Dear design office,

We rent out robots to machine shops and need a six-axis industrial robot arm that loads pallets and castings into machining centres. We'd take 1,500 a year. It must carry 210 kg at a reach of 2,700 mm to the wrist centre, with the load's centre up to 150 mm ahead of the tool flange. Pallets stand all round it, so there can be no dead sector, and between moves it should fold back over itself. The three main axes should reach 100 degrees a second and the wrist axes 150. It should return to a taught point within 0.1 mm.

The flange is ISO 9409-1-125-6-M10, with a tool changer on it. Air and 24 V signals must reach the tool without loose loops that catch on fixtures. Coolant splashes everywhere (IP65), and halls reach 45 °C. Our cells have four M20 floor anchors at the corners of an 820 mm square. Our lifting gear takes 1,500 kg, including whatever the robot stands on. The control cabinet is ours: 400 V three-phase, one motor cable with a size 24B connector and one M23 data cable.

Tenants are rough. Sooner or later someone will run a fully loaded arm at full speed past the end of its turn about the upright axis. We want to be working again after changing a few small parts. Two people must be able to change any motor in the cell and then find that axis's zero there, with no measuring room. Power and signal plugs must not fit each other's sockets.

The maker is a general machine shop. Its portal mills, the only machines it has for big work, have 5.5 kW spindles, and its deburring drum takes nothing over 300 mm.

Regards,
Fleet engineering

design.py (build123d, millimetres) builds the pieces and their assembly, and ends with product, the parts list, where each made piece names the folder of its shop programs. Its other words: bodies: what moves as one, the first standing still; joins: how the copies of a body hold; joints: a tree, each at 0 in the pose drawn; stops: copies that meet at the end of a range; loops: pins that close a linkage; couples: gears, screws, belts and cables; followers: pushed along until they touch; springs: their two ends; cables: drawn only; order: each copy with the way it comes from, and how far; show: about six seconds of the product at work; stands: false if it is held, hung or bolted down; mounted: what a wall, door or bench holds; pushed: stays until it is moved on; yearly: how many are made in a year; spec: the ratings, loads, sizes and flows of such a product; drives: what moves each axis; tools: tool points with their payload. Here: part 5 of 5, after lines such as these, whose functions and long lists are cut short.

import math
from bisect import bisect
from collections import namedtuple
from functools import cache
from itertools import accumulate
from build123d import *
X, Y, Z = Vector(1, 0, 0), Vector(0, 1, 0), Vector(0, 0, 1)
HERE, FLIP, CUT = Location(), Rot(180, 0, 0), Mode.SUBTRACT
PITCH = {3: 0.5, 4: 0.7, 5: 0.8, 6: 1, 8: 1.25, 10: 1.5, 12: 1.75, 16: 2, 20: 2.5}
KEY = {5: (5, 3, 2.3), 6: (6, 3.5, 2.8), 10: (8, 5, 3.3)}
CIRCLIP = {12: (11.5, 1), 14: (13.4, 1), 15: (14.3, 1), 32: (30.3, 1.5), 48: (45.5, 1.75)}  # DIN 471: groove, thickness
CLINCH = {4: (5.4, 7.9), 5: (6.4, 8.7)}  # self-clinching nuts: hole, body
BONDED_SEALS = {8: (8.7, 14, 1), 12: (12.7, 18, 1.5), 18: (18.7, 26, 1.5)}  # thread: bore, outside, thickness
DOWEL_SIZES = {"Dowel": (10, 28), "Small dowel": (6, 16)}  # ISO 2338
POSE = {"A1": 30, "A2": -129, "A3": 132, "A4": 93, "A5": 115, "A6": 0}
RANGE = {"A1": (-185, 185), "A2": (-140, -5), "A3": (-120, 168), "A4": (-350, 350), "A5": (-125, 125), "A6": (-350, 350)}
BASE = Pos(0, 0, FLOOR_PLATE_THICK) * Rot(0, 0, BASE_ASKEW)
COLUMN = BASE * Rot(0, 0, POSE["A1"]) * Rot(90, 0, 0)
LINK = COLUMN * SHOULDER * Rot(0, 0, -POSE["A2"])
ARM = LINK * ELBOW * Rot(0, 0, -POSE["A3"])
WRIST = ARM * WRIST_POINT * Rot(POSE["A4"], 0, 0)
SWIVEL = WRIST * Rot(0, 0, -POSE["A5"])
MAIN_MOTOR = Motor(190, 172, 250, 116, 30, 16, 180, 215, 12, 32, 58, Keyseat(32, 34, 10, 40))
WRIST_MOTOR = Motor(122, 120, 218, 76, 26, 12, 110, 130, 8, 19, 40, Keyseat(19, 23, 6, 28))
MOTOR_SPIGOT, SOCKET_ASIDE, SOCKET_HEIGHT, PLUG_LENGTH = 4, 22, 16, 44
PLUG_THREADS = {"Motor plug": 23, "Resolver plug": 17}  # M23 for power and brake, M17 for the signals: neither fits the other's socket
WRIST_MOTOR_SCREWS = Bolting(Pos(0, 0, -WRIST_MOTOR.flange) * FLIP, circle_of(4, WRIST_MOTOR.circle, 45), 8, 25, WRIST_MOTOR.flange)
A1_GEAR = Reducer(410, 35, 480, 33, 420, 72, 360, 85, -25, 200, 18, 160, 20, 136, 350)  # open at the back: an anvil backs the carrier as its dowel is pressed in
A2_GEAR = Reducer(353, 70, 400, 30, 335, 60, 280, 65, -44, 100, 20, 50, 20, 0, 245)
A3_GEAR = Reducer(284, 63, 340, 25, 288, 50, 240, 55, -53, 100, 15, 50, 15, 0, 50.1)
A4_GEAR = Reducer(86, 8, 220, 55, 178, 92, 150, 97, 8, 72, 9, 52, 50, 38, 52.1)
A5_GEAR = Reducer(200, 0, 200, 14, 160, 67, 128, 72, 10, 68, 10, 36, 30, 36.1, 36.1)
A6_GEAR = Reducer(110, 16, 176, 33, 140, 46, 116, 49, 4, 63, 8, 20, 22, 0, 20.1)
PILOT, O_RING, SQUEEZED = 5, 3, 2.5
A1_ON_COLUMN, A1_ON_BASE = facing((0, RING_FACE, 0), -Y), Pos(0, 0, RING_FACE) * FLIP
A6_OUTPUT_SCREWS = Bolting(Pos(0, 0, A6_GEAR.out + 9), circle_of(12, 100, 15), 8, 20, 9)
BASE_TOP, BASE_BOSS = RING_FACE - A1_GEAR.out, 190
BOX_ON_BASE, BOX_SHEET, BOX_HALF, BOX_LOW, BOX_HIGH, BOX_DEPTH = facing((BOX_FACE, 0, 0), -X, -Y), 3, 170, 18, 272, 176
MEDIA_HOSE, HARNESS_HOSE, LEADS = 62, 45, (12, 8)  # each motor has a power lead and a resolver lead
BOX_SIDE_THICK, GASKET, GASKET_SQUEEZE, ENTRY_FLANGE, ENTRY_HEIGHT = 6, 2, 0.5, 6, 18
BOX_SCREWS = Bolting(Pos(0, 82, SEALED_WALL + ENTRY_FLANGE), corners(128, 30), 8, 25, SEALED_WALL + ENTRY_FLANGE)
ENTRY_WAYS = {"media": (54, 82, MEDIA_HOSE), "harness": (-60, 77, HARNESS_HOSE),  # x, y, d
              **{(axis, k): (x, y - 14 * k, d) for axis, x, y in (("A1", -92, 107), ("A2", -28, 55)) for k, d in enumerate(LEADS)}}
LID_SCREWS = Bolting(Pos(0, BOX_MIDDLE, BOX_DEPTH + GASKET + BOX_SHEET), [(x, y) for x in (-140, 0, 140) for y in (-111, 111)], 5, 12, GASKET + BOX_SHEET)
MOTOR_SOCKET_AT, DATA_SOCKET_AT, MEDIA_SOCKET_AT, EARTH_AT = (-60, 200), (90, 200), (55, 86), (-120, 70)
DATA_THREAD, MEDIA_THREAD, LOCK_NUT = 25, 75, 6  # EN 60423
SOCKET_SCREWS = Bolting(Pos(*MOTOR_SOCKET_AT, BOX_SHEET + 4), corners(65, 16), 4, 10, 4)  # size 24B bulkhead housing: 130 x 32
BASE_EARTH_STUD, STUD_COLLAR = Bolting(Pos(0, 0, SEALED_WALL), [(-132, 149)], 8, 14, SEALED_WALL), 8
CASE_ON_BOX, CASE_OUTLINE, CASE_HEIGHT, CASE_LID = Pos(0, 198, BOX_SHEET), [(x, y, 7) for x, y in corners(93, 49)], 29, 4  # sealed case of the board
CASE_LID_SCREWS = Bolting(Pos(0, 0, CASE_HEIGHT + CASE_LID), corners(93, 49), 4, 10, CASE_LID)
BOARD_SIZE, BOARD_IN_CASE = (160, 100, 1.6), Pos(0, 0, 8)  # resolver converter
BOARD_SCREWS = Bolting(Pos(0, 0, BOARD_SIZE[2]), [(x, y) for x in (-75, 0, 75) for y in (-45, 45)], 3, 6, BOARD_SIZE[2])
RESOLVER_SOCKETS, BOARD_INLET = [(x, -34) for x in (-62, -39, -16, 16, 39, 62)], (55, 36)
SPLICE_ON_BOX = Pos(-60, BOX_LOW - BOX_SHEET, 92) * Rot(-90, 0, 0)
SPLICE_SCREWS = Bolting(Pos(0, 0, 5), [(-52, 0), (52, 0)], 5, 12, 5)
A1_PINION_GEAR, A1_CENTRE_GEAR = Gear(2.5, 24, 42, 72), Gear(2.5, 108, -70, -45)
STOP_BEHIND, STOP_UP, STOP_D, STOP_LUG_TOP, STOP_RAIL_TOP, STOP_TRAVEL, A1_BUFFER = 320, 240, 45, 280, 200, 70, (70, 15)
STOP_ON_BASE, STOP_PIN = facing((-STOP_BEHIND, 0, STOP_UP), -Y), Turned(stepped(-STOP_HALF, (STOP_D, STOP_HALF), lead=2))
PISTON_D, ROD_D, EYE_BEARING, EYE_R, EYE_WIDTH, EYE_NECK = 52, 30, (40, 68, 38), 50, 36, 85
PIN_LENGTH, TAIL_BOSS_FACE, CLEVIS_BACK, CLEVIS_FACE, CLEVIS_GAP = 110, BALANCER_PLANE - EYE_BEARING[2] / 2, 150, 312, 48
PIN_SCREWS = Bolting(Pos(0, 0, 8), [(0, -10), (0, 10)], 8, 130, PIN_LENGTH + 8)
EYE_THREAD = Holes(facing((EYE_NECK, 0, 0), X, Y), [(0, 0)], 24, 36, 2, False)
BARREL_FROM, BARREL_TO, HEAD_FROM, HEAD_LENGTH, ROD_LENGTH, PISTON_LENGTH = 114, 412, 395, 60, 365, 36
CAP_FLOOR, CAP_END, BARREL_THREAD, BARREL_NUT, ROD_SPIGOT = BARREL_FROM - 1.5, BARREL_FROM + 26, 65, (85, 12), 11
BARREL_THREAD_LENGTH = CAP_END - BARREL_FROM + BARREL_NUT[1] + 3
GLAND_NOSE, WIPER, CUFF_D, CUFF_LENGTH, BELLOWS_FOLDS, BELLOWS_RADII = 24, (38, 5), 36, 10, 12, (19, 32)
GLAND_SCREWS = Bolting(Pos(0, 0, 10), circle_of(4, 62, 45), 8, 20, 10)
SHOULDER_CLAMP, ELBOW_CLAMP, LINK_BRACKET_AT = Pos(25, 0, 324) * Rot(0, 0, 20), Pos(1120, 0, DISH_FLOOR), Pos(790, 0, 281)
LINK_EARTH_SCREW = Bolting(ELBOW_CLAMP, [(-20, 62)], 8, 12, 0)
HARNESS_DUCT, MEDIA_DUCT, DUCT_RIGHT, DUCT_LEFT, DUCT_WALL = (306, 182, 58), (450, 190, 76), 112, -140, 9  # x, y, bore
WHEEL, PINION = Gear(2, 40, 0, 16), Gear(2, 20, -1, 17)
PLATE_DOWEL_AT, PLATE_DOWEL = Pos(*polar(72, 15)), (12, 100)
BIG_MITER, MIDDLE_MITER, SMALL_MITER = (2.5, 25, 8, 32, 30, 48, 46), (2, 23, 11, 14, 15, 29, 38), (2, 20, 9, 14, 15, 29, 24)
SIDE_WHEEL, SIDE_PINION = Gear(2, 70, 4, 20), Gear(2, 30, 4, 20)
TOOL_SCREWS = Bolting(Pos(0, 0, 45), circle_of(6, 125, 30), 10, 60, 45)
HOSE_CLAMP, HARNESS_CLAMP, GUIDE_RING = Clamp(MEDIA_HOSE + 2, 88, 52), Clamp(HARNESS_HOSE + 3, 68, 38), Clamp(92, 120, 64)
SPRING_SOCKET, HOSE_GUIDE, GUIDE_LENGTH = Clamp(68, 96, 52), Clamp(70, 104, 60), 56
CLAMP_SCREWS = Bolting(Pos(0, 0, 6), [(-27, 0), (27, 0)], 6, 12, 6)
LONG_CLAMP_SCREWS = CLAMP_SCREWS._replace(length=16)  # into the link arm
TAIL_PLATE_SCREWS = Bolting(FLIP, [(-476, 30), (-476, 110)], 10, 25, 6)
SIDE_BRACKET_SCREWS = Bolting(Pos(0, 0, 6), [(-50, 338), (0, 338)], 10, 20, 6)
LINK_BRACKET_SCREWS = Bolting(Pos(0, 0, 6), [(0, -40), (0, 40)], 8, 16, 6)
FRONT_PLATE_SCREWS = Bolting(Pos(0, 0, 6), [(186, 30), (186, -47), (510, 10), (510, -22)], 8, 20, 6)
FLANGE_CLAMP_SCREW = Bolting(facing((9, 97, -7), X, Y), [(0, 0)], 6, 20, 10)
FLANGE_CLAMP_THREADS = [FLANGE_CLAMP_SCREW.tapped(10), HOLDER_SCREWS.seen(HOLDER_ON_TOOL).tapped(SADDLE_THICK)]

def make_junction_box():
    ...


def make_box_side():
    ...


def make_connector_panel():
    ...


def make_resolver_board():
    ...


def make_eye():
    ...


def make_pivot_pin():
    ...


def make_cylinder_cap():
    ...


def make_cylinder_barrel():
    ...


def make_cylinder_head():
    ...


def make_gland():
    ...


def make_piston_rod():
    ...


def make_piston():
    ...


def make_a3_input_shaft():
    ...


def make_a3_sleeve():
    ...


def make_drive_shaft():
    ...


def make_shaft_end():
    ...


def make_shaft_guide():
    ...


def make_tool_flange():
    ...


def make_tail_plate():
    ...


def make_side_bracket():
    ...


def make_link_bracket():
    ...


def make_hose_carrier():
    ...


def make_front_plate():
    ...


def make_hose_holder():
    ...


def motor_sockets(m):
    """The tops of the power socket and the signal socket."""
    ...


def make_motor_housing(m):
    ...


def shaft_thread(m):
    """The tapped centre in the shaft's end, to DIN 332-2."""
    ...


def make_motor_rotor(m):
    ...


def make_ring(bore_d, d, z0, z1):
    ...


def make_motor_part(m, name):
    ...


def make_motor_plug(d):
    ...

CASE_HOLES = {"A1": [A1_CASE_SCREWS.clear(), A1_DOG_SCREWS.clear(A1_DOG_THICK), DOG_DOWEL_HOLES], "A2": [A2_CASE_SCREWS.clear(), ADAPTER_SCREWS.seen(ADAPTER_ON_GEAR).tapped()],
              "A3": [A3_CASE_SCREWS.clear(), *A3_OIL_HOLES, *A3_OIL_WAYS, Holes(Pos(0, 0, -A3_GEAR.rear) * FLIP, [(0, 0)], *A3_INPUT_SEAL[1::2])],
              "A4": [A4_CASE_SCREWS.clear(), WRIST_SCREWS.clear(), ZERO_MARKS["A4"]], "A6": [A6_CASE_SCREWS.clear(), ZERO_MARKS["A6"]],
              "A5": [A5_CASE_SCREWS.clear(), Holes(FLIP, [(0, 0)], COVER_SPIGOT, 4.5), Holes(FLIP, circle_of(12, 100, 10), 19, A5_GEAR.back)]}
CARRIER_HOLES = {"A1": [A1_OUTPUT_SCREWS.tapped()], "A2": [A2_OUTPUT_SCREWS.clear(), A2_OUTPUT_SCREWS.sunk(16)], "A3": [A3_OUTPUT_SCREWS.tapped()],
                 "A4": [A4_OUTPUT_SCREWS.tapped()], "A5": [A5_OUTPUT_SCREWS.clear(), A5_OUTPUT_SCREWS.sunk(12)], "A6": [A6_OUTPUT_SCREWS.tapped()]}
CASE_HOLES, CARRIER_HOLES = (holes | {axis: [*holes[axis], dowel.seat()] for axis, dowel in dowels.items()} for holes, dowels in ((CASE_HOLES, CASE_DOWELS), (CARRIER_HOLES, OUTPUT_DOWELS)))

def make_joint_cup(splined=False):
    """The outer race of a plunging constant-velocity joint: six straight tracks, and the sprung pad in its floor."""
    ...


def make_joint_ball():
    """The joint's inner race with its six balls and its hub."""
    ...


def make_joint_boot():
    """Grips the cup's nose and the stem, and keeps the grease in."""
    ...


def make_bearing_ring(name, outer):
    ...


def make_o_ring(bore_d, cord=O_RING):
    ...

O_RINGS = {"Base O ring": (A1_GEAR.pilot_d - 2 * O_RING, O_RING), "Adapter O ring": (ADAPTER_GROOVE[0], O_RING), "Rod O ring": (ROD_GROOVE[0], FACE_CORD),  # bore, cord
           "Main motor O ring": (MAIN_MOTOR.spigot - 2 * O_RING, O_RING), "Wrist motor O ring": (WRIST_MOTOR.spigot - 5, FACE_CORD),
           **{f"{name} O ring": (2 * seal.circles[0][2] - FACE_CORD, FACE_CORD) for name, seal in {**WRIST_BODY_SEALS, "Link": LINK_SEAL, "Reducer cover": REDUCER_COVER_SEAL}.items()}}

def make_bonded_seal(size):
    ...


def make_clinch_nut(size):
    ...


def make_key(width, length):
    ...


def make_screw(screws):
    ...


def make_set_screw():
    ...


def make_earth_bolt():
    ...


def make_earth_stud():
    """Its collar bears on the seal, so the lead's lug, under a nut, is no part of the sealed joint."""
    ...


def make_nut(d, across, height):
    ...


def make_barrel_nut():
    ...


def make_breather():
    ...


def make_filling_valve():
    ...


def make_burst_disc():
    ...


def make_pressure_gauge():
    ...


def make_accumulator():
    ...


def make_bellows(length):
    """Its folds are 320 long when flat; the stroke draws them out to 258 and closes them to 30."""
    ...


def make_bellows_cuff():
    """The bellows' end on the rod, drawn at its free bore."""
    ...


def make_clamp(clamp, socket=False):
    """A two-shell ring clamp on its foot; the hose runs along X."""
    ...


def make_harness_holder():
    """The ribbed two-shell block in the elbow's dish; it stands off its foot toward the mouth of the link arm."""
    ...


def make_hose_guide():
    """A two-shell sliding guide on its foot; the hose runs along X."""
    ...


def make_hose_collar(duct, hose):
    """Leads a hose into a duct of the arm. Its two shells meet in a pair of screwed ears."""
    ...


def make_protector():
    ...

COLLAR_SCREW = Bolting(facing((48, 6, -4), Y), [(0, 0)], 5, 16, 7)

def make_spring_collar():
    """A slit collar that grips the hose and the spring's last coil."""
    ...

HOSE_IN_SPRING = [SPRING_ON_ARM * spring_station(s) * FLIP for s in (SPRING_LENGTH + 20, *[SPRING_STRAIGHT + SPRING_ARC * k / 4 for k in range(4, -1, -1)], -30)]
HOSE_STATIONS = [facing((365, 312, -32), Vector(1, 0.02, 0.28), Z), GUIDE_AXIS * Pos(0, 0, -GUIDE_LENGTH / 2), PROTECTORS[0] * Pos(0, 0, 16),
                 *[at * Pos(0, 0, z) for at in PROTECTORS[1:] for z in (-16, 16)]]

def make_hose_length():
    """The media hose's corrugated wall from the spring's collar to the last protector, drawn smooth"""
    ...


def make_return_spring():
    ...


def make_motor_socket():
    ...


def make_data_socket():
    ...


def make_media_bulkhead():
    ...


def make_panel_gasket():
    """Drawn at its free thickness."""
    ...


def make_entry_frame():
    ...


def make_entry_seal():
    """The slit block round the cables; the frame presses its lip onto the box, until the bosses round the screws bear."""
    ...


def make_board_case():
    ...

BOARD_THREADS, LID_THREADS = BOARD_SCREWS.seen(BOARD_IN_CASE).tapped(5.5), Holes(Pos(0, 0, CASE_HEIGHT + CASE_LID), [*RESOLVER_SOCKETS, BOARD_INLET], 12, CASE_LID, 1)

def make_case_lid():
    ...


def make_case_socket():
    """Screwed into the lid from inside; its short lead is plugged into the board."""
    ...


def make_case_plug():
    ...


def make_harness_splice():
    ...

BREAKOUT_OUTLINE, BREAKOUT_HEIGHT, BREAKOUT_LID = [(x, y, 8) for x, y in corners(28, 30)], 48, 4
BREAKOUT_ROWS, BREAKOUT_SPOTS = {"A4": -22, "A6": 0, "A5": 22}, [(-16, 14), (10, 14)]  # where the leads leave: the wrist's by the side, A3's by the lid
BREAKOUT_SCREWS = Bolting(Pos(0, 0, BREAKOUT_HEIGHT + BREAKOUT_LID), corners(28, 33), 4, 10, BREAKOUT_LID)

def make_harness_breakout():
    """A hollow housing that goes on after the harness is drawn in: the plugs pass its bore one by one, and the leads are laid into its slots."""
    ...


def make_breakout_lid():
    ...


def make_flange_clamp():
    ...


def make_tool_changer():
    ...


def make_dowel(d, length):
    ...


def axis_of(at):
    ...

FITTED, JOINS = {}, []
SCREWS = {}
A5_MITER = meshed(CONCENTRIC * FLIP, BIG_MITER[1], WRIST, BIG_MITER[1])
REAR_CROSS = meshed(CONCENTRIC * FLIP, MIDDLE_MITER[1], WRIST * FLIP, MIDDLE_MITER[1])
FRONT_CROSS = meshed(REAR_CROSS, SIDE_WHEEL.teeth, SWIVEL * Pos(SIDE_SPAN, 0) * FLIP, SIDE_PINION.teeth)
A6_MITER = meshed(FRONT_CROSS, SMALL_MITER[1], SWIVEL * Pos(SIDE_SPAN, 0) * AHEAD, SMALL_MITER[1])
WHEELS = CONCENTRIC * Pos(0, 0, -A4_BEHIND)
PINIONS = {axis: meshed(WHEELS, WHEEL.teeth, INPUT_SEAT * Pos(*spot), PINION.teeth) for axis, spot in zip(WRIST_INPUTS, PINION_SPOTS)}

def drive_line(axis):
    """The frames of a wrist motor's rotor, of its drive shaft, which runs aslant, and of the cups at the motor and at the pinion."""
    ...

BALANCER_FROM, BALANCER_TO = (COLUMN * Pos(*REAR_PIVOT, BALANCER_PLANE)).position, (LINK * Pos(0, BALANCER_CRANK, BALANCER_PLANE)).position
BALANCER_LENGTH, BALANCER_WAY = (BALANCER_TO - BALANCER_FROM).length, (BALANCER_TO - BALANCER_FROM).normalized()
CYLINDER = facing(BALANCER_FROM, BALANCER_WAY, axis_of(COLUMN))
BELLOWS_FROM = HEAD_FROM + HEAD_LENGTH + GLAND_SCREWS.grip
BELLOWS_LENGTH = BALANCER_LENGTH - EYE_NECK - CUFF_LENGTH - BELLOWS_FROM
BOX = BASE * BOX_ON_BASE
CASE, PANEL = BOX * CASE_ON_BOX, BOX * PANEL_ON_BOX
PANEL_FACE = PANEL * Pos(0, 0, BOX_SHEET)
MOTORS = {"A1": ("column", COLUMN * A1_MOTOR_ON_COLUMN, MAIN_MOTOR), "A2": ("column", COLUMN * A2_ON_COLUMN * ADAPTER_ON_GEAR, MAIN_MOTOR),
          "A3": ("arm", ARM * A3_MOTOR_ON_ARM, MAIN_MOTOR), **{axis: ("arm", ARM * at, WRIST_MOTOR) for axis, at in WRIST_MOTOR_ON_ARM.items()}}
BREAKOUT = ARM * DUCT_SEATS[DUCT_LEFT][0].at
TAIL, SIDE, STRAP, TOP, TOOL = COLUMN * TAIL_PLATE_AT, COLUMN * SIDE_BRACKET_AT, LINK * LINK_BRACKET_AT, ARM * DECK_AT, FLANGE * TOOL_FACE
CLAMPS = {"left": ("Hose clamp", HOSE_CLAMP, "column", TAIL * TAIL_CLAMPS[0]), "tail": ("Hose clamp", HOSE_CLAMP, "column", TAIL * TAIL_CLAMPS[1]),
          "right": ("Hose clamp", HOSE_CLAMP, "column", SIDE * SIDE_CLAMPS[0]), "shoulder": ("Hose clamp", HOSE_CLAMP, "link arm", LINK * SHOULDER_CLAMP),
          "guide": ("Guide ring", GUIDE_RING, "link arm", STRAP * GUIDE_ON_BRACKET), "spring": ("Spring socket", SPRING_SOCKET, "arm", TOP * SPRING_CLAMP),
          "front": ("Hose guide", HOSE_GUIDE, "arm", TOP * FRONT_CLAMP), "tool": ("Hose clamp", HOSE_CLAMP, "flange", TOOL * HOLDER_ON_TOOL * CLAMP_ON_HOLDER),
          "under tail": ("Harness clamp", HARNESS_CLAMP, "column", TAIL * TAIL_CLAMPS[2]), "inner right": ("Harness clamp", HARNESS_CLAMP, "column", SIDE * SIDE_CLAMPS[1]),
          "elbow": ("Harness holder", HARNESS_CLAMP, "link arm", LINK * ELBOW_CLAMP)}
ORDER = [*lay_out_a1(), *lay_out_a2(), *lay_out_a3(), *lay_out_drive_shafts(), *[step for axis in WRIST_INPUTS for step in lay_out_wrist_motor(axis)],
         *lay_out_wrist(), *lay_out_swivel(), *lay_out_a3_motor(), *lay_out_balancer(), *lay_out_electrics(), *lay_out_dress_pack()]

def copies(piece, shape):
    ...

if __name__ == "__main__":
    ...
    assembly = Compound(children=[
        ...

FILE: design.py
        *copies("Tool flange", make_tool_flange()),  # Tool flange
        *copies("A6 output screw", make_screw(A6_OUTPUT_SCREWS)),  # A6 output screw
        *copies("Drive shaft", make_drive_shaft()),  # Drive shaft
        *copies("Wrist motor housing", make_motor_housing(WRIST_MOTOR)),  # Wrist motor housing
        *copies("Wrist motor stator", make_motor_part(WRIST_MOTOR, "stator")),  # Wrist motor stator
        *copies("Wrist motor brake", make_motor_part(WRIST_MOTOR, "brake")),  # Wrist motor brake
        *copies("Wrist motor resolver", make_motor_part(WRIST_MOTOR, "resolver")),  # Wrist motor resolver
        *copies("Wrist motor bearing", make_motor_part(WRIST_MOTOR, "bearing")),  # Wrist motor bearing
        *copies("Wrist motor rotor", make_motor_rotor(WRIST_MOTOR)),  # Wrist motor rotor
        *copies("Shaft end", make_shaft_end()),  # Shaft end
        *copies("Key 5x25", make_key(5, 25)),  # Key 5x25
        *copies("Joint ball", make_joint_ball()),  # Joint ball
        *copies("Joint boot", make_joint_boot()),  # Joint boot
        *copies("Front joint cup", make_joint_cup(splined=True)),  # Front joint cup
        *copies("Front joint ball", make_joint_ball()),  # Front joint ball
        *copies("Front joint boot", make_joint_boot()),  # Front joint boot
        *copies("Shaft guide", make_shaft_guide()),  # Shaft guide
        *copies("Wrist motor O ring", make_o_ring(*O_RINGS["Wrist motor O ring"])),  # Wrist motor O ring
        *copies("Wrist motor screw", make_screw(WRIST_MOTOR_SCREWS)),  # Wrist motor screw
        *copies("A3 input shaft", make_a3_input_shaft()),  # A3 input shaft
        *copies("A3 sleeve", make_a3_sleeve()),  # A3 sleeve
        *copies("Key 10x36", make_key(10, 36)),  # Key 10x36
        *copies("Cylinder head", make_cylinder_head()),  # Cylinder head
        *copies("Piston", make_piston()),  # Piston
        *copies("Eye", make_eye()),  # Eye
        *copies("Pivot pin", make_pivot_pin()),  # Pivot pin
        *copies("Cylinder barrel", make_cylinder_barrel()),  # Cylinder barrel
        *copies("Piston rod", make_piston_rod()),  # Piston rod
        *copies("Rod O ring", make_o_ring(*O_RINGS["Rod O ring"])),  # Rod O ring
        *copies("Piston seal", make_ring(44, 53.2, 0, 5)),  # Piston seal
        *copies("Rod seal", make_ring(28.4, 42, 0, 7)),  # Rod seal
        *copies("Gland", make_gland()),  # Gland
        *copies("Gland screw", make_screw(GLAND_SCREWS)),  # Gland screw
        *copies("Bellows", make_bellows(BELLOWS_LENGTH)),  # Bellows
        *copies("Bellows clip", make_ring(47.2, 48.4, 0, 7)),  # Bellows clip
        *copies("Bellows cuff", make_bellows_cuff()),  # Bellows cuff
        *copies("Cuff clip", make_ring(CUFF_D - 0.8, CUFF_D + 0.4, -3.5, 3.5)),  # Cuff clip
        *copies("Rod wiper", make_ring(ROD_D - 1, WIPER[0], 0, WIPER[1])),  # Rod wiper
        *copies("Barrel nut", make_barrel_nut()),  # Barrel nut
        *copies("Cylinder cap", make_cylinder_cap()),  # Cylinder cap
        *copies("Breather", make_breather()),  # Breather
        *copies("Bonded seal M18", make_bonded_seal(18)),  # Bonded seal M18
        *copies("Accumulator", make_accumulator()),  # Accumulator
        *copies("Bonded seal M12", make_bonded_seal(12)),  # Bonded seal M12
        *copies("Burst disc", make_burst_disc()),  # Burst disc
        *copies("Filling valve", make_filling_valve()),  # Filling valve
        *copies("Pressure gauge", make_pressure_gauge()),  # Pressure gauge
        *copies("Bearing SL045008 inner", make_bearing_ring("SL045008", outer=False)),  # Bearing SL045008 inner
        *copies("Bearing SL045008 outer", make_bearing_ring("SL045008", outer=True)),  # Bearing SL045008 outer
        *copies("Pin screw", make_screw(PIN_SCREWS)),  # Pin screw
        *copies("Shim pack", make_ring(40, 50, 0, (CLEVIS_GAP - EYE_BEARING[2]) / 2)),  # Shim pack
        *copies("Junction box", make_junction_box()),  # Junction box
        *copies("Connector panel", make_connector_panel()),  # Connector panel
        *copies("Box side", make_box_side()),  # Box side
        *copies("Entry frame", make_entry_frame()),  # Entry frame
        *copies("Entry seal", make_entry_seal()),  # Entry seal
        *copies("Box screw", make_screw(BOX_SCREWS)),  # Box screw
        *copies("Panel gasket", make_panel_gasket()),  # Panel gasket
        *copies("Bonded seal M8", make_bonded_seal(8)),  # Bonded seal M8
        *copies("Board case", make_board_case()),  # Board case
        *copies("Resolver board", make_resolver_board()),  # Resolver board
        *copies("Board screw", make_screw(BOARD_SCREWS)),  # Board screw
        *copies("Case lid", make_case_lid()),  # Case lid
        *copies("Socket screw", make_screw(SOCKET_SCREWS)),  # Socket screw
        *copies("Case socket", make_case_socket()),  # Case socket
        *copies("Inlet socket", make_case_socket()),  # Inlet socket
        *copies("Case plug", make_case_plug()),  # Case plug
        *copies("Inlet plug", make_case_plug()),  # Inlet plug
        *copies("Clinch nut M5", make_clinch_nut(5)),  # Clinch nut M5
        *copies("Foot screw", make_screw(SPLICE_SCREWS)),  # Foot screw
        *copies("Harness splice", make_harness_splice()),  # Harness splice
        *copies("Bracket screw", make_screw(LINK_BRACKET_SCREWS)),  # Bracket screw
        *copies("Earth screw", make_screw(LINK_EARTH_SCREW)),  # Earth screw
        *copies("Clinch nut M4", make_clinch_nut(4)),  # Clinch nut M4
        *copies("Motor socket", make_motor_socket()),  # Motor socket
        *copies("Data socket", make_data_socket()),  # Data socket
        *copies("Socket nut", make_nut(DATA_THREAD, 30, LOCK_NUT)),  # Socket nut
        *copies("Media bulkhead", make_media_bulkhead()),  # Media bulkhead
        *copies("Bulkhead nut", make_nut(MEDIA_THREAD, 82, LOCK_NUT)),  # Bulkhead nut
        *copies("Earth bolt", make_earth_bolt()),  # Earth bolt
        *copies("Earth stud", make_earth_stud()),  # Earth stud
        *copies("Earth nut", make_nut(8, 13, 6.8)),  # Earth nut
        *copies("Panel screw", make_screw(LID_SCREWS)),  # Panel screw
        *copies("Harness breakout", make_harness_breakout()),  # Harness breakout
        *copies("Breakout lid", make_breakout_lid()),  # Breakout lid
        *copies("Harness collar", make_hose_collar(HARNESS_DUCT, HARNESS_HOSE)),  # Harness collar
        *copies("Hose collar", make_hose_collar(MEDIA_DUCT, MEDIA_HOSE)),  # Hose collar
        *copies("Set screw", make_set_screw()),  # Set screw
        *copies("Motor plug", make_motor_plug(PLUG_THREADS["Motor plug"])),  # Motor plug
        *copies("Resolver plug", make_motor_plug(PLUG_THREADS["Resolver plug"])),  # Resolver plug
        *copies("Tail plate", make_tail_plate()),  # Tail plate
        *copies("Tail plate screw", make_screw(TAIL_PLATE_SCREWS)),  # Tail plate screw
        *copies("Side bracket", make_side_bracket()),  # Side bracket
        *copies("Side bracket screw", make_screw(SIDE_BRACKET_SCREWS)),  # Side bracket screw
        *copies("Link bracket", make_link_bracket()),  # Link bracket
        *copies("Hose carrier", make_hose_carrier()),  # Hose carrier
        *copies("Deck screw", make_screw(FRONT_PLATE_SCREWS)),  # Deck screw
        *copies("Front plate", make_front_plate()),  # Front plate
        *copies("Dowel", make_dowel(*DOWEL_SIZES["Dowel"])),  # Dowel
        *copies("Small dowel", make_dowel(*DOWEL_SIZES["Small dowel"])),  # Small dowel
        *copies("Flange clamp", make_flange_clamp()),  # Flange clamp
        *copies("Flange clamp screw", make_screw(FLANGE_CLAMP_SCREW)),  # Flange clamp screw
        *copies("Hose holder", make_hose_holder()),  # Hose holder
        *copies("Tool changer", make_tool_changer()),  # Tool changer
        *copies("Tool screw", make_screw(TOOL_SCREWS)),  # Tool screw
        *copies("Hose clamp", make_clamp(HOSE_CLAMP)),  # Hose clamp
        *copies("Clamp screw", make_screw(CLAMP_SCREWS)),  # Clamp screw
        *copies("Long clamp screw", make_screw(LONG_CLAMP_SCREWS)),  # Long clamp screw
        *copies("Guide ring", make_clamp(GUIDE_RING)),  # Guide ring
        *copies("Spring socket", make_clamp(SPRING_SOCKET, socket=True)),  # Spring socket
        *copies("Hose guide", make_hose_guide()),  # Hose guide

        *copies("Harness clamp", make_clamp(HARNESS_CLAMP)),  # Harness clamp
        *copies("Harness holder", make_harness_holder()),  # Harness holder
        *copies("Return spring", make_return_spring()),  # Return spring
        *copies("Hose length", make_hose_length()),  # Hose length
        *copies("Spring collar", make_spring_collar()),  # Spring collar
        *copies("Collar screw", make_screw(COLLAR_SCREW)),  # Collar screw
        *copies("Protector", make_protector()),  # Protector
    ])


# ======== Cables and hoses
def via(body, frame, point=(0, 0, 0), way=Z):
    return [body, (frame * Pos(*point)).position, ((frame * Pos(Vector(way))).position - frame.position).normalized()]


def run(body, frame, *points):
    """Points along a cable's way, each (x, y, z, and the way it runs)."""
    return [via(body, frame, p[:3], p[3:]) for p in points]


def clamped(name):
    _, clamp, body, at = CLAMPS[name]
    return [via(body, at, (x, 0, clamp.height), X) for x in (-22, 22)]


def entering(name):
    """Through the rubber block, from the junction box into the base."""
    return [via("base", BOX, (*ENTRY_WAYS[name][:2], z), -Z) for z in (BOX_SHEET + ENTRY_HEIGHT + 2, 0)]


def plug(axis, number):
    body, at, m = MOTORS[axis]
    return via(body, at * motor_sockets(m)[number], (0, 0, PLUG_LENGTH - 12), -Z)


def cable(d, *through, finish="black rubber"):
    return {"d": d, "finish": finish, "through": list(through)}


SPLICE, BOARD = BOX * SPLICE_ON_BOX, CASE * BOARD_IN_CASE * Pos(0, 0, BOARD_SIZE[2])
MEDIA_ROUTE = [
    via("base", PANEL_FACE, (*MEDIA_SOCKET_AT, -14), -Z), *entering("media"), *run("base", BASE, (-185, -38, 62, 1, 0.1, 0), (2, -25, 250, 0, 0, 1)),
    *run("column", COLUMN, (4, 412, 25, 0, 1, 0), (-8, 598, -165, -0.15, 0.05, -1), (-125, 572, -305, -1, -0.25, -0.25)), *clamped("left"),
    *run("column", COLUMN, (-445, 552, -185, -0.75, 0.08, 0.66), (-568, 560, -20, -0.35, 0, 1)), *clamped("tail"),
    *run("column", COLUMN, (-505, 515, 300, 0.72, -0.17, 0.7), (-335, 465, 398, 1, -0.25, 0.3)), *clamped("right"),
    *run("column", COLUMN, (95, 450, 468, 1, 0.25, 0.05), (275, 512, 444, 1, 0.55, -0.3)), *clamped("shoulder"),
    *run("link arm", LINK, (190, 90, 362, 1, 0.55, -0.15), (380, 170, 310, 1, 0.3, -0.45), (540, 205, 228, 1, 0.1, -0.4)), *clamped("guide"),
    *run("link arm", LINK, (840, 222, 262, 1, -0.05, 0.6), (1060, 112, 370, 0.7, -0.7, 0.3), (1145, -62, 416, 0.2, -1, 0.15)),
    *run("arm", ARM, (205, 140, 412, 0.9, 0.35, -0.2), (385, 184, 292, 0.6, 0.1, -0.8), (*MEDIA_DUCT[:2], 150, 0, 0, -1), (*MEDIA_DUCT[:2], -178, 0, 0, -1),
         (310, 30, -335, -0.55, -0.83, 0), (90, -190, -290, -0.85, -0.45, 0.25), (-340, -235, -125, -1, 0.12, 0.3)),
    *[via("arm", ARM * at) for at in HOSE_IN_SPRING + HOSE_STATIONS], *clamped("tool")]
HARNESS_ROUTE = [
    via("base", SPLICE, (0, 35, 62), Y), *entering("harness"), *run("base", BASE, (-150, 42, 85, 1, -0.1, 0.1), (-6, 33, 230, 0, 0, 1)),
    *run("column", COLUMN, (-6, 402, -33, 0, 1, 0), (-55, 520, -165, -0.5, 0, -1), (-260, 470, -250, -1, -0.18, 0.15)), *clamped("under tail"),
    *run("column", COLUMN, (-470, 420, 90, 0.4, -0.05, 1), (-300, 410, 300, 0.85, 0, 0.55)), *clamped("inner right"),
    *run("column", COLUMN, (150, 420, 330, 1, 0.1, -0.12), (400, 450, 255, 1, 0.4, -0.25)),
    *run("link arm", LINK, (-55, 10, 232, 1, -0.3, 0), (200, 0, 230, 1, 0, 0), (940, 0, 225, 1, 0, 0), (1034, 0, 229, 1, 0, 0)), clamped("elbow")[0],
    *run("arm", ARM, (35, 55, 352, 0.85, 0.1, 0.5), (232, 116, 322, 0.7, 0.42, -0.58), (*HARNESS_DUCT[:2], 150, 0, 0, -1), (*HARNESS_DUCT[:2], DUCT_LEFT, 0, 0, -1))]


def in_case(spot):
    """From a socket of the board to the one in the lid above it."""
    return [via("base", BOARD, (*spot, 0)), via("base", CASE * LID_THREADS.at, (*spot, -CASE_LID - 3.5))]


def from_case(spot):
    return via("base", CASE * LID_THREADS.at, (*spot, 33))


def column_lead(axis, number):
    """The power lead (0) or the resolver lead (1) of the A1 or A2 motor: from the splice up through the cable tube."""
    x, z = {"A1": [(-46, 8), (-42, 26)], "A2": [(44, -14), (50, 4)]}[axis][number]
    lane = 14 * number
    up = [via("base", BOX, (*ENTRY_WAYS[axis, number][:2], SPLICE_ON_BOX.position.Z - 35), -Z), *entering((axis, number)),
          via("base", BASE, (x - 80, -z + 6, 110 + lane / 2 if axis == "A1" else 20 + lane / 2), X), via("base", BASE, (x, -z, 195), Z), via("column", COLUMN, (x, 410, z), Y)]
    if axis == "A1":
        return [*up, *run("column", COLUMN, (-110, 500 + lane, 112, -1, 0.3, 0), (-320, 540 + lane, 100, -1, 0.25, -0.2), (-372, 580 + 2.4 * lane, 30, 0, 0.4, -1)), plug(axis, number)]
    return [*up, plug(axis, number)]


def arm_lead(axis, number):
    """The power lead (0) or the resolver lead (1) from the breakout to a motor on the arm; those of A4 run over the arm's back."""
    if axis == "A3":
        return [via("arm", BREAKOUT, (*BREAKOUT_SPOTS[number], BREAKOUT_HEIGHT)), plug(axis, number)]
    row, out, lane = BREAKOUT_ROWS[axis], 20 + 18 * number, 12 * number
    y, z = HARNESS_DUCT[1] - row, DUCT_LEFT - out
    beside = (-180, y, z - 16, -1, 0, 0)
    way = {"A4": [(165 - lane, 220, -110, -0.5, 0.3, 1), (125 - lane, 238, -40, -0.6, 0.1, 1), (55, 254, -8 - lane, -1, 0, 0), (-60, 240, -10 - lane, -1, -0.05, 0),
                  (-135 + lane, 230, -75, -0.3, -0.2, -1), (-184, 214, -142 - lane, -1, -0.3, -0.3)],
           "A6": [beside, (-300, y - 50, z - 90, -1, -0.6, -0.6)],
           "A5": [beside, (-265 - 16 * number, 40, -205, -0.1, -1, 0), (-310, -200 - 14 * number, -130, -0.4, -0.5, 0.75)]}[axis]
    return [via("arm", BREAKOUT, (-34, row, out), -X), *run("arm", ARM, *way), plug(axis, number)]


# Supply, all from the controller's cabinet, which holds the fuses, trips on overload, and whose two-channel stop circuit cuts the drives and lets the brakes fall:
#   motor socket: six drive outputs, 400 V three-phase; A1 to A3 16 A (48 A peak) on 4 mm2, A4 to A6 7 A (21 A peak) on 1.5 mm2; brake output 24 V, 6 A
#   data socket: 24 V, 0.5 A for the resolver board, and its serial link
#   earth bolt: 16 mm2 to the cabinet, to the base's earth stud, and to the harness, whose cores earth the link arm at its screw, and column and arm at their motors
# Each motor's power lead carries its phases, earth and brake; its resolver lead carries resolver and winding sensor to one of the board's six sockets.
# A resolver lead is four twisted pairs (excitation, sine, cosine, sensor) in a braid, which runs unbroken through the splice and is earthed at both its plugs.
# A1 and A2 are fed straight from the splice; the leads of A3 to A6 run in the harness hose to the breakout on the arm.
# The harness is drawn in from the base, plugs first: its power plugs are 28 wide, its narrowest way is 48, and the breakout and the clamps close round it afterward.
# The media hose takes air and the 24 V, 2 A tool lead from the bulkhead to the tool changer.
CABLES = [
    cable(MEDIA_HOSE, *MEDIA_ROUTE, finish="#2e3033 plastic"), cable(HARNESS_HOSE, *HARNESS_ROUTE, finish="#2e3033 plastic"),
    cable(20, via("base", PANEL_FACE, (*MOTOR_SOCKET_AT, -22), -Z), via("base", SPLICE, (0, -5, 100), -Z), finish="orange plastic"),
    cable(6, from_case(BOARD_INLET), via("base", PANEL_FACE, (*DATA_SOCKET_AT, -16)), finish="green plastic"),
    cable(7, via("base", PANEL, (*EARTH_AT, -6.3), -Z), via("base", BOX * BASE_EARTH_STUD.at, (*BASE_EARTH_STUD.spots[0], STUD_COLLAR + 4), -Z), finish="yellow plastic"),
    cable(6, via("base", PANEL, (*EARTH_AT, -6.3), -Z), via("base", SPLICE, (-43, 0, 55), X), finish="yellow plastic"),
    cable(6, *run("link arm", LINK * ELBOW_CLAMP, (-110, 12, 36, 1, 1, 0), (-76, 54, 36, 1, 0.5, 0), (*LINK_EARTH_SCREW.spots[0], 4, 0, 0, -1)), finish="yellow plastic"),
    *[cable(6, from_case(spot), via("base", SPLICE, (13 * k - 32, 14, 100), -Z), finish="green plastic") for k, spot in enumerate(RESOLVER_SOCKETS)],
    *[cable(5, *in_case(spot), finish="green plastic") for spot in LID_THREADS.spots],
    *[cable(d, *(column_lead if axis in ("A1", "A2") else arm_lead)(axis, number)) for axis in MOTORS for number, d in enumerate(LEADS)],
    cable(12, clamped("tool")[1], via("flange", TOOL, (55, -90, 150), (0.5, 1, 0)), via("flange", TOOL, (96, -10, 62), -Z), finish="yellow plastic")]

# ======== The product
WHITE, BLACK, STEEL = "#e9eae7 paint", "#17181c paint", "steel"
IRON, HARD_STEEL, TEMPERED, SHEET_STEEL = "ductile iron", "wear steel 450 HB", "alloy steel 42CrMo4", "mild steel S235"
MADE = {
    "Base": (IRON, BLACK), "Column": (IRON, WHITE), "Link arm": (IRON, WHITE), "Arm": ("aluminium A356", WHITE),
    "Wrist housing": (IRON, WHITE), "Wrist body": (IRON, WHITE), "Swivel frame": (IRON, WHITE),
    "Gear cover": ("aluminium 6061-T6", WHITE), "Reducer cover": ("aluminium 6061-T6", WHITE), "Tool flange": (TEMPERED, "blackened steel"),
    "Bearing plate": ("steel C45", STEEL), **{name: ("aluminium 6061-T6", "aluminium") for name in ("Motor adapter", "Shaft guide")}, "Cable tube": ("steel C45", STEEL),
    **{name: (TEMPERED, STEEL) for name in ("A1 pinion", "A4 pinion", "A5 pinion", "A6 pinion", "A4 wheel", "A5 wheel", "A6 wheel", "Side wheel", "Side pinion")},
    **{name: (TEMPERED, STEEL) for name in ("A3 input shaft", "Hollow shaft", "Cross shaft")},
    **{name: ("steel C45", STEEL) for name in ("A3 sleeve", "Neck spacer", "Trunnion", "Bearing sleeve")},
    **{name: ("structural steel S355", STEEL) for name in ("Drive shaft", "Shaft end")},
    "Centre shaft": ("hardened shaft steel", STEEL), "Piston rod": ("hardened shaft steel", "chrome"), "Pivot pin": (TEMPERED, "blackened steel"),
    "Stop pin": (TEMPERED, "blackened steel"), **{name: (HARD_STEEL, BLACK) for name in ("A1 dog", "Trailing stop")},
    "Eye": (IRON, BLACK), "Cylinder cap": ("steel C45", BLACK), "Gland": ("phosphor bronze", "bronze"), "Piston": ("phosphor bronze", "bronze"),
    "Cylinder barrel": ("structural steel S355", BLACK), "Cylinder head": ("structural steel S355", BLACK),
    **{name: (SHEET_STEEL, BLACK) for name in ("Junction box", "Box side", "Connector panel", "Tail plate", "Side bracket", "Hose holder")},
    **{name: (SHEET_STEEL, WHITE) for name in ("Link bracket", "Hose carrier", "Front plate")}, "Floor plate": (SHEET_STEEL, "#a9adad paint"), "Resolver board": ("FR4", "green plastic"),
    "Crush sleeve": (SHEET_STEEL, "blackened steel")}


def thread(male, d, pitch, at, length):
    return {"male": male, "d": d, "pitch": pitch, "from": at.position, "to": (at * Pos(0, 0, -length)).position}


def tapped_holes(groups):
    return [thread(False, h.d, h.pitch, h.at * Pos(*spot), h.depth) for h in groups if h.pitch for spot in h.spots]


def bought(name, finish, grams, material="steel", **more):
    return {"bought": name, "finish": finish, "grams": grams, "material": material, **more}


def motor_pieces(size, m, name, kilograms):
    shares = {"housing": 0.25, "stator": 0.4, "rotor": 0.22, "brake": 0.1, "resolver": 0.01, "bearing": 0.01}
    finishes = {"housing": BLACK, "stator": "copper"}
    pieces = {f"{size} motor {part}": bought(name, finishes.get(part, STEEL), round(1000 * kilograms * share)) for part, share in shares.items()}
    pieces[f"{size} motor housing"]["threads"] = [thread(True, d, 1, socket, SOCKET_HEIGHT) for socket, d in zip(motor_sockets(m), PLUG_THREADS.values())]
    pieces[f"{size} motor rotor"]["threads"] = tapped_holes([shaft_thread(m)])
    if m is MAIN_MOTOR:
        pieces["Main motor lip seal"] = bought(name, "black rubber", 13, "rubber FKM")
    return pieces


# axis: sizes, ratio, rated torque in N m, and the kilograms of case, carrier, input, one main bearing and lip seal
REDUCERS = {"A1": (A1_GEAR, 57, 4900, (36, 70, 11.5, 2.4, 0.3)), "A2": (A2_GEAR, 266.56, 7000, (28, 52, 1.5, 2.4, 0.3)), "A3": (A3_GEAR, 252, 4900, (15, 39, 1, 1.1, 0.15)),
            "A4": (A4_GEAR, 110, 1400, (8, 11, 0.75, 0.25, 0.04)), "A5": (A5_GEAR, 120, 1225, (3, 6, 0.55, 0.25, 0.04)), "A6": (A6_GEAR, 181, 780, (4.3, 3.7, 0.15, 0.15, 0.02))}


def reducer_pieces(axis, g, ratio, torque, kilograms):
    name = f"cycloidal reducer {torque} N m, ratio {ratio}, case {g.flange_d}"
    case, carrier, shaft, race, seal = (round(1000 * kg) for kg in kilograms)
    return {f"{axis} reducer case": bought(name, WHITE, case, threads=tapped_holes(CASE_HOLES[axis])),
            f"{axis} reducer carrier": bought(name, STEEL, carrier, threads=tapped_holes(CARRIER_HOLES[axis])),
            f"{axis} reducer input": bought(name, STEEL, shaft), f"{axis} main bearing": bought(name, STEEL, race),
            f"{axis} lip seal": bought(name, "black rubber", seal, "rubber FKM"),
            **({"A3 input seal": bought(name, "black rubber", 15, "rubber FKM")} if axis == "A3" else {}),
            **({f"{axis} O ring": {"bought": f"ORING {g.rear_d - 5}x{O_RING}"}} if g.rear else {})}


def oil_seal(sizes, grams):
    return bought(f"shaft seal DIN 3760 {sizes}", "black rubber", grams, "rubber FKM")


PAINTED_OVER = ["A2 case screw", "A3 case screw", "A3 output screw", "A4 case screw", "A4 output screw", "Wrist screw", "A5 case screw", "A6 case screw", "Cover screw"]
PIECES = {
    **{name: {"folder": name.lower().replace(" ", "_"), "material": material, "finish": finish} for name, (material, finish) in MADE.items()},
    **motor_pieces("Main", MAIN_MOTOR, "AC servo motor 400 V 5.5 kW 26 N m, 5,500 rpm at most, oil-tight, with 24 V brake and resolver", 26),
    **motor_pieces("Wrist", WRIST_MOTOR, "AC servo motor 400 V 2.8 kW 9 N m, 7,200 rpm at most, with 24 V brake and resolver, its angle to the key measured to 1 degree and marked", 11),
    **{name: piece for axis, data in REDUCERS.items() for name, piece in reducer_pieces(axis, *data).items()},
    **{name: {"bought": f"ISO4762 M{screws.size}x{screws.length}", **({"finish": WHITE} if name in PAINTED_OVER else {})} for name, screws in SCREWS.items()},
    **{f"Bearing {name} {ring}": {"bought": f"BEARING {name}"} for name in ("6001", "6004") for ring in ("inner", "outer")},
    **{f"Bearing {name} {ring}": bought(f"{kind} bearing {name}", STEEL, grams) for ring in ("inner", "outer")
       for name, kind, grams in (("61816", "ball", 75), ("SL045008", "roller", 270))},
    # The 6002s and 6207s run fast and are tight on both rings, so they have the larger clearances C3 and C4 of ISO 5753.
    **{f"Bearing 6002 {ring}": bought("ball bearing 6002 C3", STEEL, 15) for ring in ("inner", "outer")},
    **{f"Bearing 6207 {ring}": bought("ball bearing 6207 C4", STEEL, 145) for ring in ("inner", "outer")},
    **{f"Key {w}x{length}": bought(f"parallel key DIN 6885 A {w}x{KEY[w][0]}x{length}", STEEL, grams) for w, length, grams in ((5, 12, 2), (5, 25, 5), (10, 36, 21))},
    "Floor bolt": {"bought": "ISO4017 M24x65"}, "Floor washer": {"bought": "ISO7089 M24"}, "Earth bolt": {"bought": "ISO4017 M8x25"}, "Earth nut": {"bought": "ISO4032 M8"},
    **{name: {"bought": f"ISO2338 {d}x{length}"} for name, (d, length) in {**DOWEL_SIZES, "Plate dowel": PLATE_DOWEL}.items()}, "Set screw": {"bought": "ISO4026 M6x8"},
    **{f"Clinch nut M{size}": {"bought": f"CLINCH M{size}"} for size in CLINCH},
    **{f"Circlip {d}": bought(f"circlip DIN 471 {d}x{thick}", "blackened steel", round(d * d / 280, 1), "spring steel", flexible=True) for d, (_, thick) in CIRCLIP.items()},
    **{name: {"bought": f"ORING {bore_d:g}x{cord}"} for name, (bore_d, cord) in O_RINGS.items()},
    "Gear cover O ring": bought("O-ring 182x2", "black rubber", 2, "rubber NBR"),
    "Board case": bought("die-cast enclosure IP66 200x112x29", "aluminium", 520, "aluminium", threads=tapped_holes([BOARD_THREADS, CASE_LID_SCREWS.tapped()])),
    "Case lid": bought("lid with gasket for enclosure IP66 200x112", "aluminium", 230, "aluminium", threads=tapped_holes([LID_THREADS])),
    "Case socket": bought("panel socket M12, 8 poles, IP67, with lead and board plug", "nickel", 16, "brass", threads=[thread(True, 12, 1, HERE, CASE_LID + 9)]),
    "Case plug": bought("keyed circular plug M12, 8 poles, shielded, IP67", "nickel", 22, "brass", threads=[thread(False, 12, 1, FLIP, 8)]),
    # The inlet for 24 V and the serial link has four poles, as the board's header has, so its plug fits no resolver socket.
    "Inlet socket": bought("panel socket M12, 4 poles, IP67, with lead and board plug", "nickel", 16, "brass", threads=[thread(True, 12, 1, HERE, CASE_LID + 9)]),
    "Inlet plug": bought("keyed circular plug M12, 4 poles, shielded, IP67", "nickel", 22, "brass", threads=[thread(False, 12, 1, FLIP, 8)]),
    "Panel gasket": bought("self-adhesive frame gasket 334x254x2.5", "black rubber", 30, "rubber EPDM"),
    **{name: bought("split cable entry frame 210x96, IP65, with slit sealing block and full-face gasket", *data)
       for name, data in (("Entry frame", ("aluminium", 350, "aluminium")), ("Entry seal", ("black rubber", 330, "rubber EPDM")))},
    **{name: bought(f"magnetic taper plug DIN 906 M{d}x1.5, sealing in its thread", "zinc steel", grams, threads=[thread(True, d, 1.5, Pos(0, 0, -1), 10)])
       for name, d, grams in (("Taper plug", 16, 12), ("A3 oil plug", 12, 7))},
    "Earth stud": bought("earthing stud M8 with a hexagon collar, threaded at both ends", "zinc steel", 20,
                         threads=[thread(True, 8, PITCH[8], at, 14) for at in (HERE, Pos(0, 0, STUD_COLLAR + 14))]),
    "Breather": bought("sintered breather filter M5 with a splash cap", "yellow plastic", 8, "brass", threads=[thread(True, 5, PITCH[5], HERE, 6)]),
    "Needle bearing": bought("drawn-cup needle bearing HK1616", STEEL, 16),
    **{f"{name} miter": bought(f"miter gear, module {sizes[0]}, {sizes[1]} teeth, case-hardened and lapped", STEEL, grams)
       for name, sizes, grams in (("Big", BIG_MITER, 200), ("Middle", MIDDLE_MITER, 125), ("Small", SMALL_MITER, 70))},
    **{f"{name} {part}": bought(f"plunging constant-velocity ball joint 44, {bores}, 60 N m, 8,000 rpm, 12 degrees, preloaded, booted and greased for life", *data)
       for name, bores in (("Joint", "bores 19 and 16"), ("Front joint", "pointed spline of 17 teeth, module 1, and bore 16"))
       for part, data in (("cup", (STEEL, 460)), ("ball", (STEEL, 175)), ("boot", ("black rubber", 7, "rubber NBR")))},
    "Tube seal": oil_seal("130x160x12", 110), "Pinion seal": oil_seal("20x35x7", 9), "Trunnion seal": oil_seal("80x100x10", 40),
    "Piston seal": bought("piston seal 52x44x6", "black rubber", 5, "rubber NBR"), "Rod seal": bought("rod seal 30x42x8", "black rubber", 7, "rubber NBR"),
    "Rod wiper": bought("press-in rod wiper 30x38x5", "black rubber", 5, "rubber NBR"),
    **{name: bought("vented rod bellows 44/30, 50 to 320 long, with a cuff and a clip at each end", *data) for name, data in (
        ("Bellows", ("black rubber", 66, "rubber NBR")), ("Bellows clip", ("stainless steel", 7)), ("Bellows cuff", ("black rubber", 4, "rubber NBR")), ("Cuff clip", ("stainless steel", 5)))},
    **{f"Bonded seal M{size}": bought(f"bonded seal {bore_d}x{d}x{thick}", "zinc steel", round(size * size / 100, 1)) for size, (bore_d, d, thick) in BONDED_SEALS.items()},
    "Barrel nut": bought("slotted lock nut DIN 981 KM13, M65x2", "blackened steel", 200, threads=[thread(False, BARREL_THREAD, 2, Pos(0, 0, BARREL_NUT[1]), BARREL_NUT[1])]),
    "Burst disc": bought("burst disc 330 bar in a holder M12x1.5", "zinc steel", 25, threads=[thread(True, 12, 1.5, HERE, 10)]),
    "Accumulator": bought("diaphragm accumulator 0.95 l, 330 bar, nitrogen", BLACK, 3400, threads=[thread(True, 18, 1.5, HERE, 12)]),
    "Pressure gauge": bought("pressure gauge 63 mm, 400 bar, on a swivel elbow", "stainless steel", 260, threads=[thread(True, 12, 1.5, HERE, 10)]),
    "Filling valve": bought("filling valve M12x1.5 with cap", "yellow plastic", 40, threads=[thread(True, 12, 1.5, HERE, 10)]),
    "Oil plug": bought("magnetic screw plug DIN 908 M16x1.5 with seal", "zinc steel", 22, threads=[thread(True, 16, 1.5, HERE, 10)]),
    "Buffer": bought("polyurethane stop buffer 66x48x50, 92 Shore A, with a steel insert", "#e9eae7 plastic", 175, "TPU"),
    "A1 buffer": bought("polyurethane buffer ring 44x70x15, 92 Shore A", "black plastic", 42, "TPU"), "Dog dowel": bought("hardened dowel pin ISO 8734 20x90", STEEL, 220),
    "A5 buffer": bought("polyurethane stop buffer 32x17, 92 Shore A, with a steel insert", "#e9eae7 plastic", 16, "TPU"),
    "Gauge cartridge": bought("mastering cartridge M12x1.5 with sprung, ball-ended gauge pin and cap", "zinc steel", 45, threads=[thread(True, 12, 1.5, HERE, 16)]),
    "Vent plug": bought("breather plug M16x1.5 with valve and dipstick, sealing in its thread", "brass", 60, "brass", threads=[thread(True, 16, 1.5, HERE, 10)]),
    **{name: bought(sold_as, "nickel", grams, "brass", threads=[thread(False, PLUG_THREADS[name], 1, HERE, 12)]) for name, sold_as, grams in (
        ("Motor plug", "keyed circular power plug M23, 5 poles and earth, 630 V 30 A, IP67", 90), ("Resolver plug", "keyed circular signal plug M17, 8 poles, 60 V, shielded, IP67", 50))},
    "Motor socket": bought("heavy-duty connector size 24B, 500 V 50 A, IP65, with flange gasket", "grey paint", 420, "aluminium"),
    "Data socket": bought("circular panel connector M23, 17 poles, IP67, with O-ring", "nickel", 70, "brass", threads=[thread(True, DATA_THREAD, 1.5, HERE, 16)]),
    "Media bulkhead": bought("bulkhead coupling, 4 ways, for air and tool signals, IP65, with O-ring", "aluminium", 350, "aluminium", threads=[thread(True, MEDIA_THREAD, 1.5, HERE, 14)]),
    **{name: bought(f"lock nut M{d}x1.5", "nickel", grams, "brass", threads=[thread(False, d, 1.5, Pos(0, 0, LOCK_NUT), LOCK_NUT)])
       for name, d, grams in (("Socket nut", DATA_THREAD, 14), ("Bulkhead nut", MEDIA_THREAD, 70))},
    "Shim pack": bought("shim rings DIN 988 40x50, made up to the cast clevis", STEEL, 28),
    "Neck shims": bought("shim rings DIN 988 56x72, made up to the measured seat", STEEL, 25),
    "Centre shims": bought("shim rings DIN 988 20x28, made up to the miters' backlash", STEEL, 1.2),
    "Circlip 28": bought("circlip DIN 472 28x1.2", "blackened steel", 1.8, "spring steel", flexible=True),
    "End cap": bought("rubber-coated sealing cap 22x4", "black rubber", 4, "rubber NBR"),
    "Pinion washer": bought("hardened shaft-end washer 13x38x7", "blackened steel", 55), "Tube bush": bought("edge bush for a 120 bore", "black plastic", 22, "PA6"),
    "Harness splice": bought("cable harness, potted splice at the base", "black plastic", 700, "PA6"),
    "Harness breakout": bought("hose breakout housing NW36", "black plastic", 130, "PA6", threads=tapped_holes([BREAKOUT_SCREWS.tapped()])),
    "Breakout lid": bought("lid for hose breakout housing NW36", "black plastic", 22, "PA6"),
    **{name: bought(sold_as, "#2a2b2e plastic", grams, "PA6") for name, sold_as, grams in (
        ("Hose clamp", "hose clamp NW52 with foot", 170), ("Harness clamp", "hose clamp NW36 with foot", 110), ("Guide ring", "hose guide ring 92 with foot", 280),
        ("Spring socket", "sliding spring socket NW52 with foot", 170), ("Hose guide", "sliding hose guide NW52 with foot", 260), ("Spring collar", "split spring collar NW52", 110),
        ("Hose collar", "two-shell hose bulkhead collar NW52", 130), ("Harness collar", "two-shell hose bulkhead collar NW36", 90),
        ("Harness holder", "two-shell hose clamp block NW36 with foot", 260))},
    "Hose length": bought("corrugated hose NW52", "#2e3033 plastic", 420, "TPU", flexible=True), "Protector": bought("two-shell hose protector clip NW52", "black rubber", 60, "TPU"),
    "Return spring": bought("hose return spring 5x76, 40 coils, free length 1150", "zinc steel", 1380, "spring steel"),
    "Flange clamp": bought("dress pack clamp ring for a 160 flange, with saddle", BLACK, 260, "aluminium", threads=tapped_holes(FLANGE_CLAMP_THREADS)),
    "Tool changer": bought("tool changer, robot side, ISO 9409-1-125, with air and signal modules", "aluminium", 5200, "aluminium")}
for name, threads in {"Spring collar": tapped_holes([COLLAR_SCREW.tapped(9)]), "Eye": tapped_holes([EYE_THREAD]), "Piston": [thread(False, 20, 1.5, Pos(0, 0, -ROD_SPIGOT - 1), 24)],
                      "Piston rod": [thread(True, 20, 1.5, Pos(0, 0, -ROD_SPIGOT), 24), thread(True, 24, 2, Pos(0, 0, ROD_LENGTH + 30), 30)],
                      "Cylinder cap": [thread(True, 24, 2, Pos(0, 0, EYE_NECK), 30), thread(False, BARREL_THREAD, 2, Pos(0, 0, CAP_END), 23)],
                      "Cylinder barrel": [thread(True, BARREL_THREAD, 2, Pos(0, 0, BARREL_FROM + BARREL_THREAD_LENGTH), BARREL_THREAD_LENGTH)]}.items():
    PIECES[name]["threads"] = threads


def hinge(name, on, moves, at, way=Z, **more):
    return {"name": name, "type": "hinge", "on": on, "moves": moves, "at": at.position, "axis": via(on, at, way=way)[2], **more}


def main_axis(name, on, moves, at, way):
    return hinge(name, on, moves, at, way, range=[limit - POSE[name] for limit in RANGE[name]])


def couple(follows, drive, ratio, *between, **more):
    return {"follows": follows, "drive": drive, "ratio": ratio, "between": between, **more}


def pose(**angles):
    """The joints' values for these angles of the controller."""
    return {name: angle - POSE[name] for name, angle in angles.items()}


SHAFTS = {"A1 input": ("column", COLUMN * A1_ON_COLUMN), **{f"{axis} rotor": (body, at) for axis, (body, at, _) in MOTORS.items()},
          "A4 wheel": ("arm", WHEELS), "A5 wheel": ("wrist", WHEELS), "A6 wheel": ("wrist", WHEELS), "A5 input": ("wrist", A5_MITER),
          "rear cross shaft": ("wrist", REAR_CROSS), "front cross shaft": ("swivel", FRONT_CROSS), "A6 input": ("swivel", A6_MITER),
          **{f"{axis} pinion": ("arm", at) for axis, at in PINIONS.items()}, **{f"{axis} shaft": ("arm", drive_line(axis)[1]) for axis in PINIONS}}
INPUTS = {"A1": "A1 input", "A2": "A2 rotor", "A3": "A3 rotor", "A4": "A4 wheel", "A5": "A5 input", "A6": "A6 input"}
BODIES = ["base", "column", "link arm", "arm", "wrist", "swivel", "flange", "cylinder", "rod", "trailing stop", *SHAFTS]
# Rated torque, peak torque and top speed at each joint. Torque and speed are separate limits: the motors hold their rated torque up to 2,000 rpm (A1 to A3)
# and 3,000 rpm (wrist), about 40% of the top speeds, and above that the controller keeps the mean of a cycle within their rated power.
RATINGS = {"A1": (4900, 12000, 120), "A2": (5500, 14000, 115), "A3": (4900, 12000, 112), "A4": (1400, 3400, 179), "A5": (1225, 3000, 172), "A6": (780, 1950, 220)}
SPUR = -WHEEL.teeth / PINION.teeth
PISTON_AT = BALANCER_LENGTH - EYE_NECK - ROD_LENGTH

product = {
    "name": "Six-axis industrial robot, 210 kg, 2,700 mm",
    "yearly": 1500,
    "pieces": PIECES,
    "bodies": {body: [f"{piece}-{k + 1}" for piece, fitted in FITTED.items() for k, (on, _) in enumerate(fitted) if on == body] for body in BODIES},
    "joins": JOINS,
    "joints": [main_axis("A1", "base", "column", BASE * Pos(0, 0, BASE_TOP), Z), main_axis("A2", "column", "link arm", LINK, -Z), main_axis("A3", "link arm", "arm", ARM, -Z),
               main_axis("A4", "arm", "wrist", WRIST, X), main_axis("A5", "wrist", "swivel", SWIVEL, -Z), main_axis("A6", "swivel", "flange", TOOL, Z),
               *[hinge(name, on, name, at) for name, (on, at) in SHAFTS.items()],
               hinge("balancer swing", "column", "cylinder", CYLINDER, X),
               {"name": "balancer stroke", "type": "slide", "on": "cylinder", "moves": "rod", "at": BALANCER_FROM, "axis": BALANCER_WAY,
                "range": [BARREL_FROM + PISTON_LENGTH - PISTON_AT, BARREL_TO - PISTON_AT]},
               {"name": "trailing stop", "type": "slide", "on": "base", "moves": "trailing stop", "at": (BASE * STOP_ON_BASE).position, "axis": axis_of(BASE * STOP_ON_BASE),
                "range": [-STOP_TRAVEL, STOP_TRAVEL]}],
    "stops": [{"joint": "trailing stop", "at": way * STOP_TRAVEL, "between": ["Trailing stop-1", f"A1 buffer-{k}"]} for k, way in ((1, 1), (2, -1))],
    "followers": [{"joint": "trailing stop", "between": ["Trailing stop-1", "A1 dog-1"], "pushed": True}],
    "loops": [{"between": ["rod", "link arm"], "at": BALANCER_TO, "axis": axis_of(LINK)}],

    "springs": [{"copy": "Bellows-1", "from": via("cylinder", CYLINDER, (0, 0, BELLOWS_FROM))[:2], "to": via("rod", CYLINDER, (0, 0, BELLOWS_FROM + BELLOWS_LENGTH))[:2]}],
    "couples": [*[couple(body, axis, REDUCERS[axis][1], f"{axis} reducer input-1", f"{axis} reducer {'case' if axis == 'A5' else 'carrier'}-1", unit=True) for axis, body in INPUTS.items()],
                couple("A1 rotor", "A1 input", -A1_CENTRE_GEAR.teeth / A1_PINION_GEAR.teeth, "A1 pinion-1", "A1 reducer input-1"),
                couple("A5 wheel", "A5 input", 1, "Big miter-1", "Big miter-2"),
                couple("front cross shaft", "A6 input", -1, "Small miter-1", "Small miter-2"),
                couple("rear cross shaft", "front cross shaft", -SIDE_PINION.teeth / SIDE_WHEEL.teeth, "Side wheel-1", "Side pinion-1"),
                couple("A6 wheel", "rear cross shaft", 1, "Middle miter-1", "Middle miter-2"),
                *[link for k, axis in enumerate(PINIONS) for link in (
                    couple(f"{axis} pinion", f"{axis} wheel", SPUR, f"{axis} pinion-1", f"{axis} wheel-1"),
                    couple(f"{axis} shaft", f"{axis} pinion", 1, f"Front joint ball-{k + 1}", f"Front joint cup-{k + 1}"),
                    couple(f"{axis} rotor", f"{axis} shaft", 1, f"Joint cup-{k + 1}", f"Joint ball-{k + 1}"))]],
    # The A6 motor turns with A4 as well as with A5
    "drives": [{"joint": axis, "by": [f"{'Main' if k < 3 else 'Wrist'} motor {part}-{k % 3 + 1}" for part in ("stator", "rotor")],
                "rated": rated, "peak": peak, "speed": speed, "brake": True, **({"with": f"A{k}"} if k > 3 else {})}
               for k, (axis, (rated, peak, speed)) in enumerate(RATINGS.items())],
    "tools": [{"on": "Tool flange-1", "at": TOOL.position, "payload_kg": 210}],
    "cables": CABLES,
    "order": ORDER,
    "show": [{"move": pose(A1=60, A2=-85, A3=100, A4=20, A5=-20, A6=60), "seconds": 1.6}, {"move": pose(A1=60, A2=-60, A3=75, A4=0, A5=-15, A6=90), "seconds": 0.9},
             {"move": pose(A1=60, A2=-100, A3=110, A4=0, A5=-10, A6=90), "seconds": 0.9}, {"move": pose(A1=-35, A2=-55, A3=95, A4=0, A5=-40, A6=90), "seconds": 1.6},
             {"move": pose(**POSE), "seconds": 1.8}],
    "stands": False,
    "mounted": ["Floor plate-1"],
    # 1,080 kg for the robot, 205 kg for its floor plate, and an estimate of 25 kg for the dress pack and the tool changer
    "spec": {"grams": 1310000, "volts": 400, "ip": 65, "mates": [["Tool flange-1", "PCD 125"]], "loads": [{"in": "Cylinder barrel-1", "bar": 330}]},
}
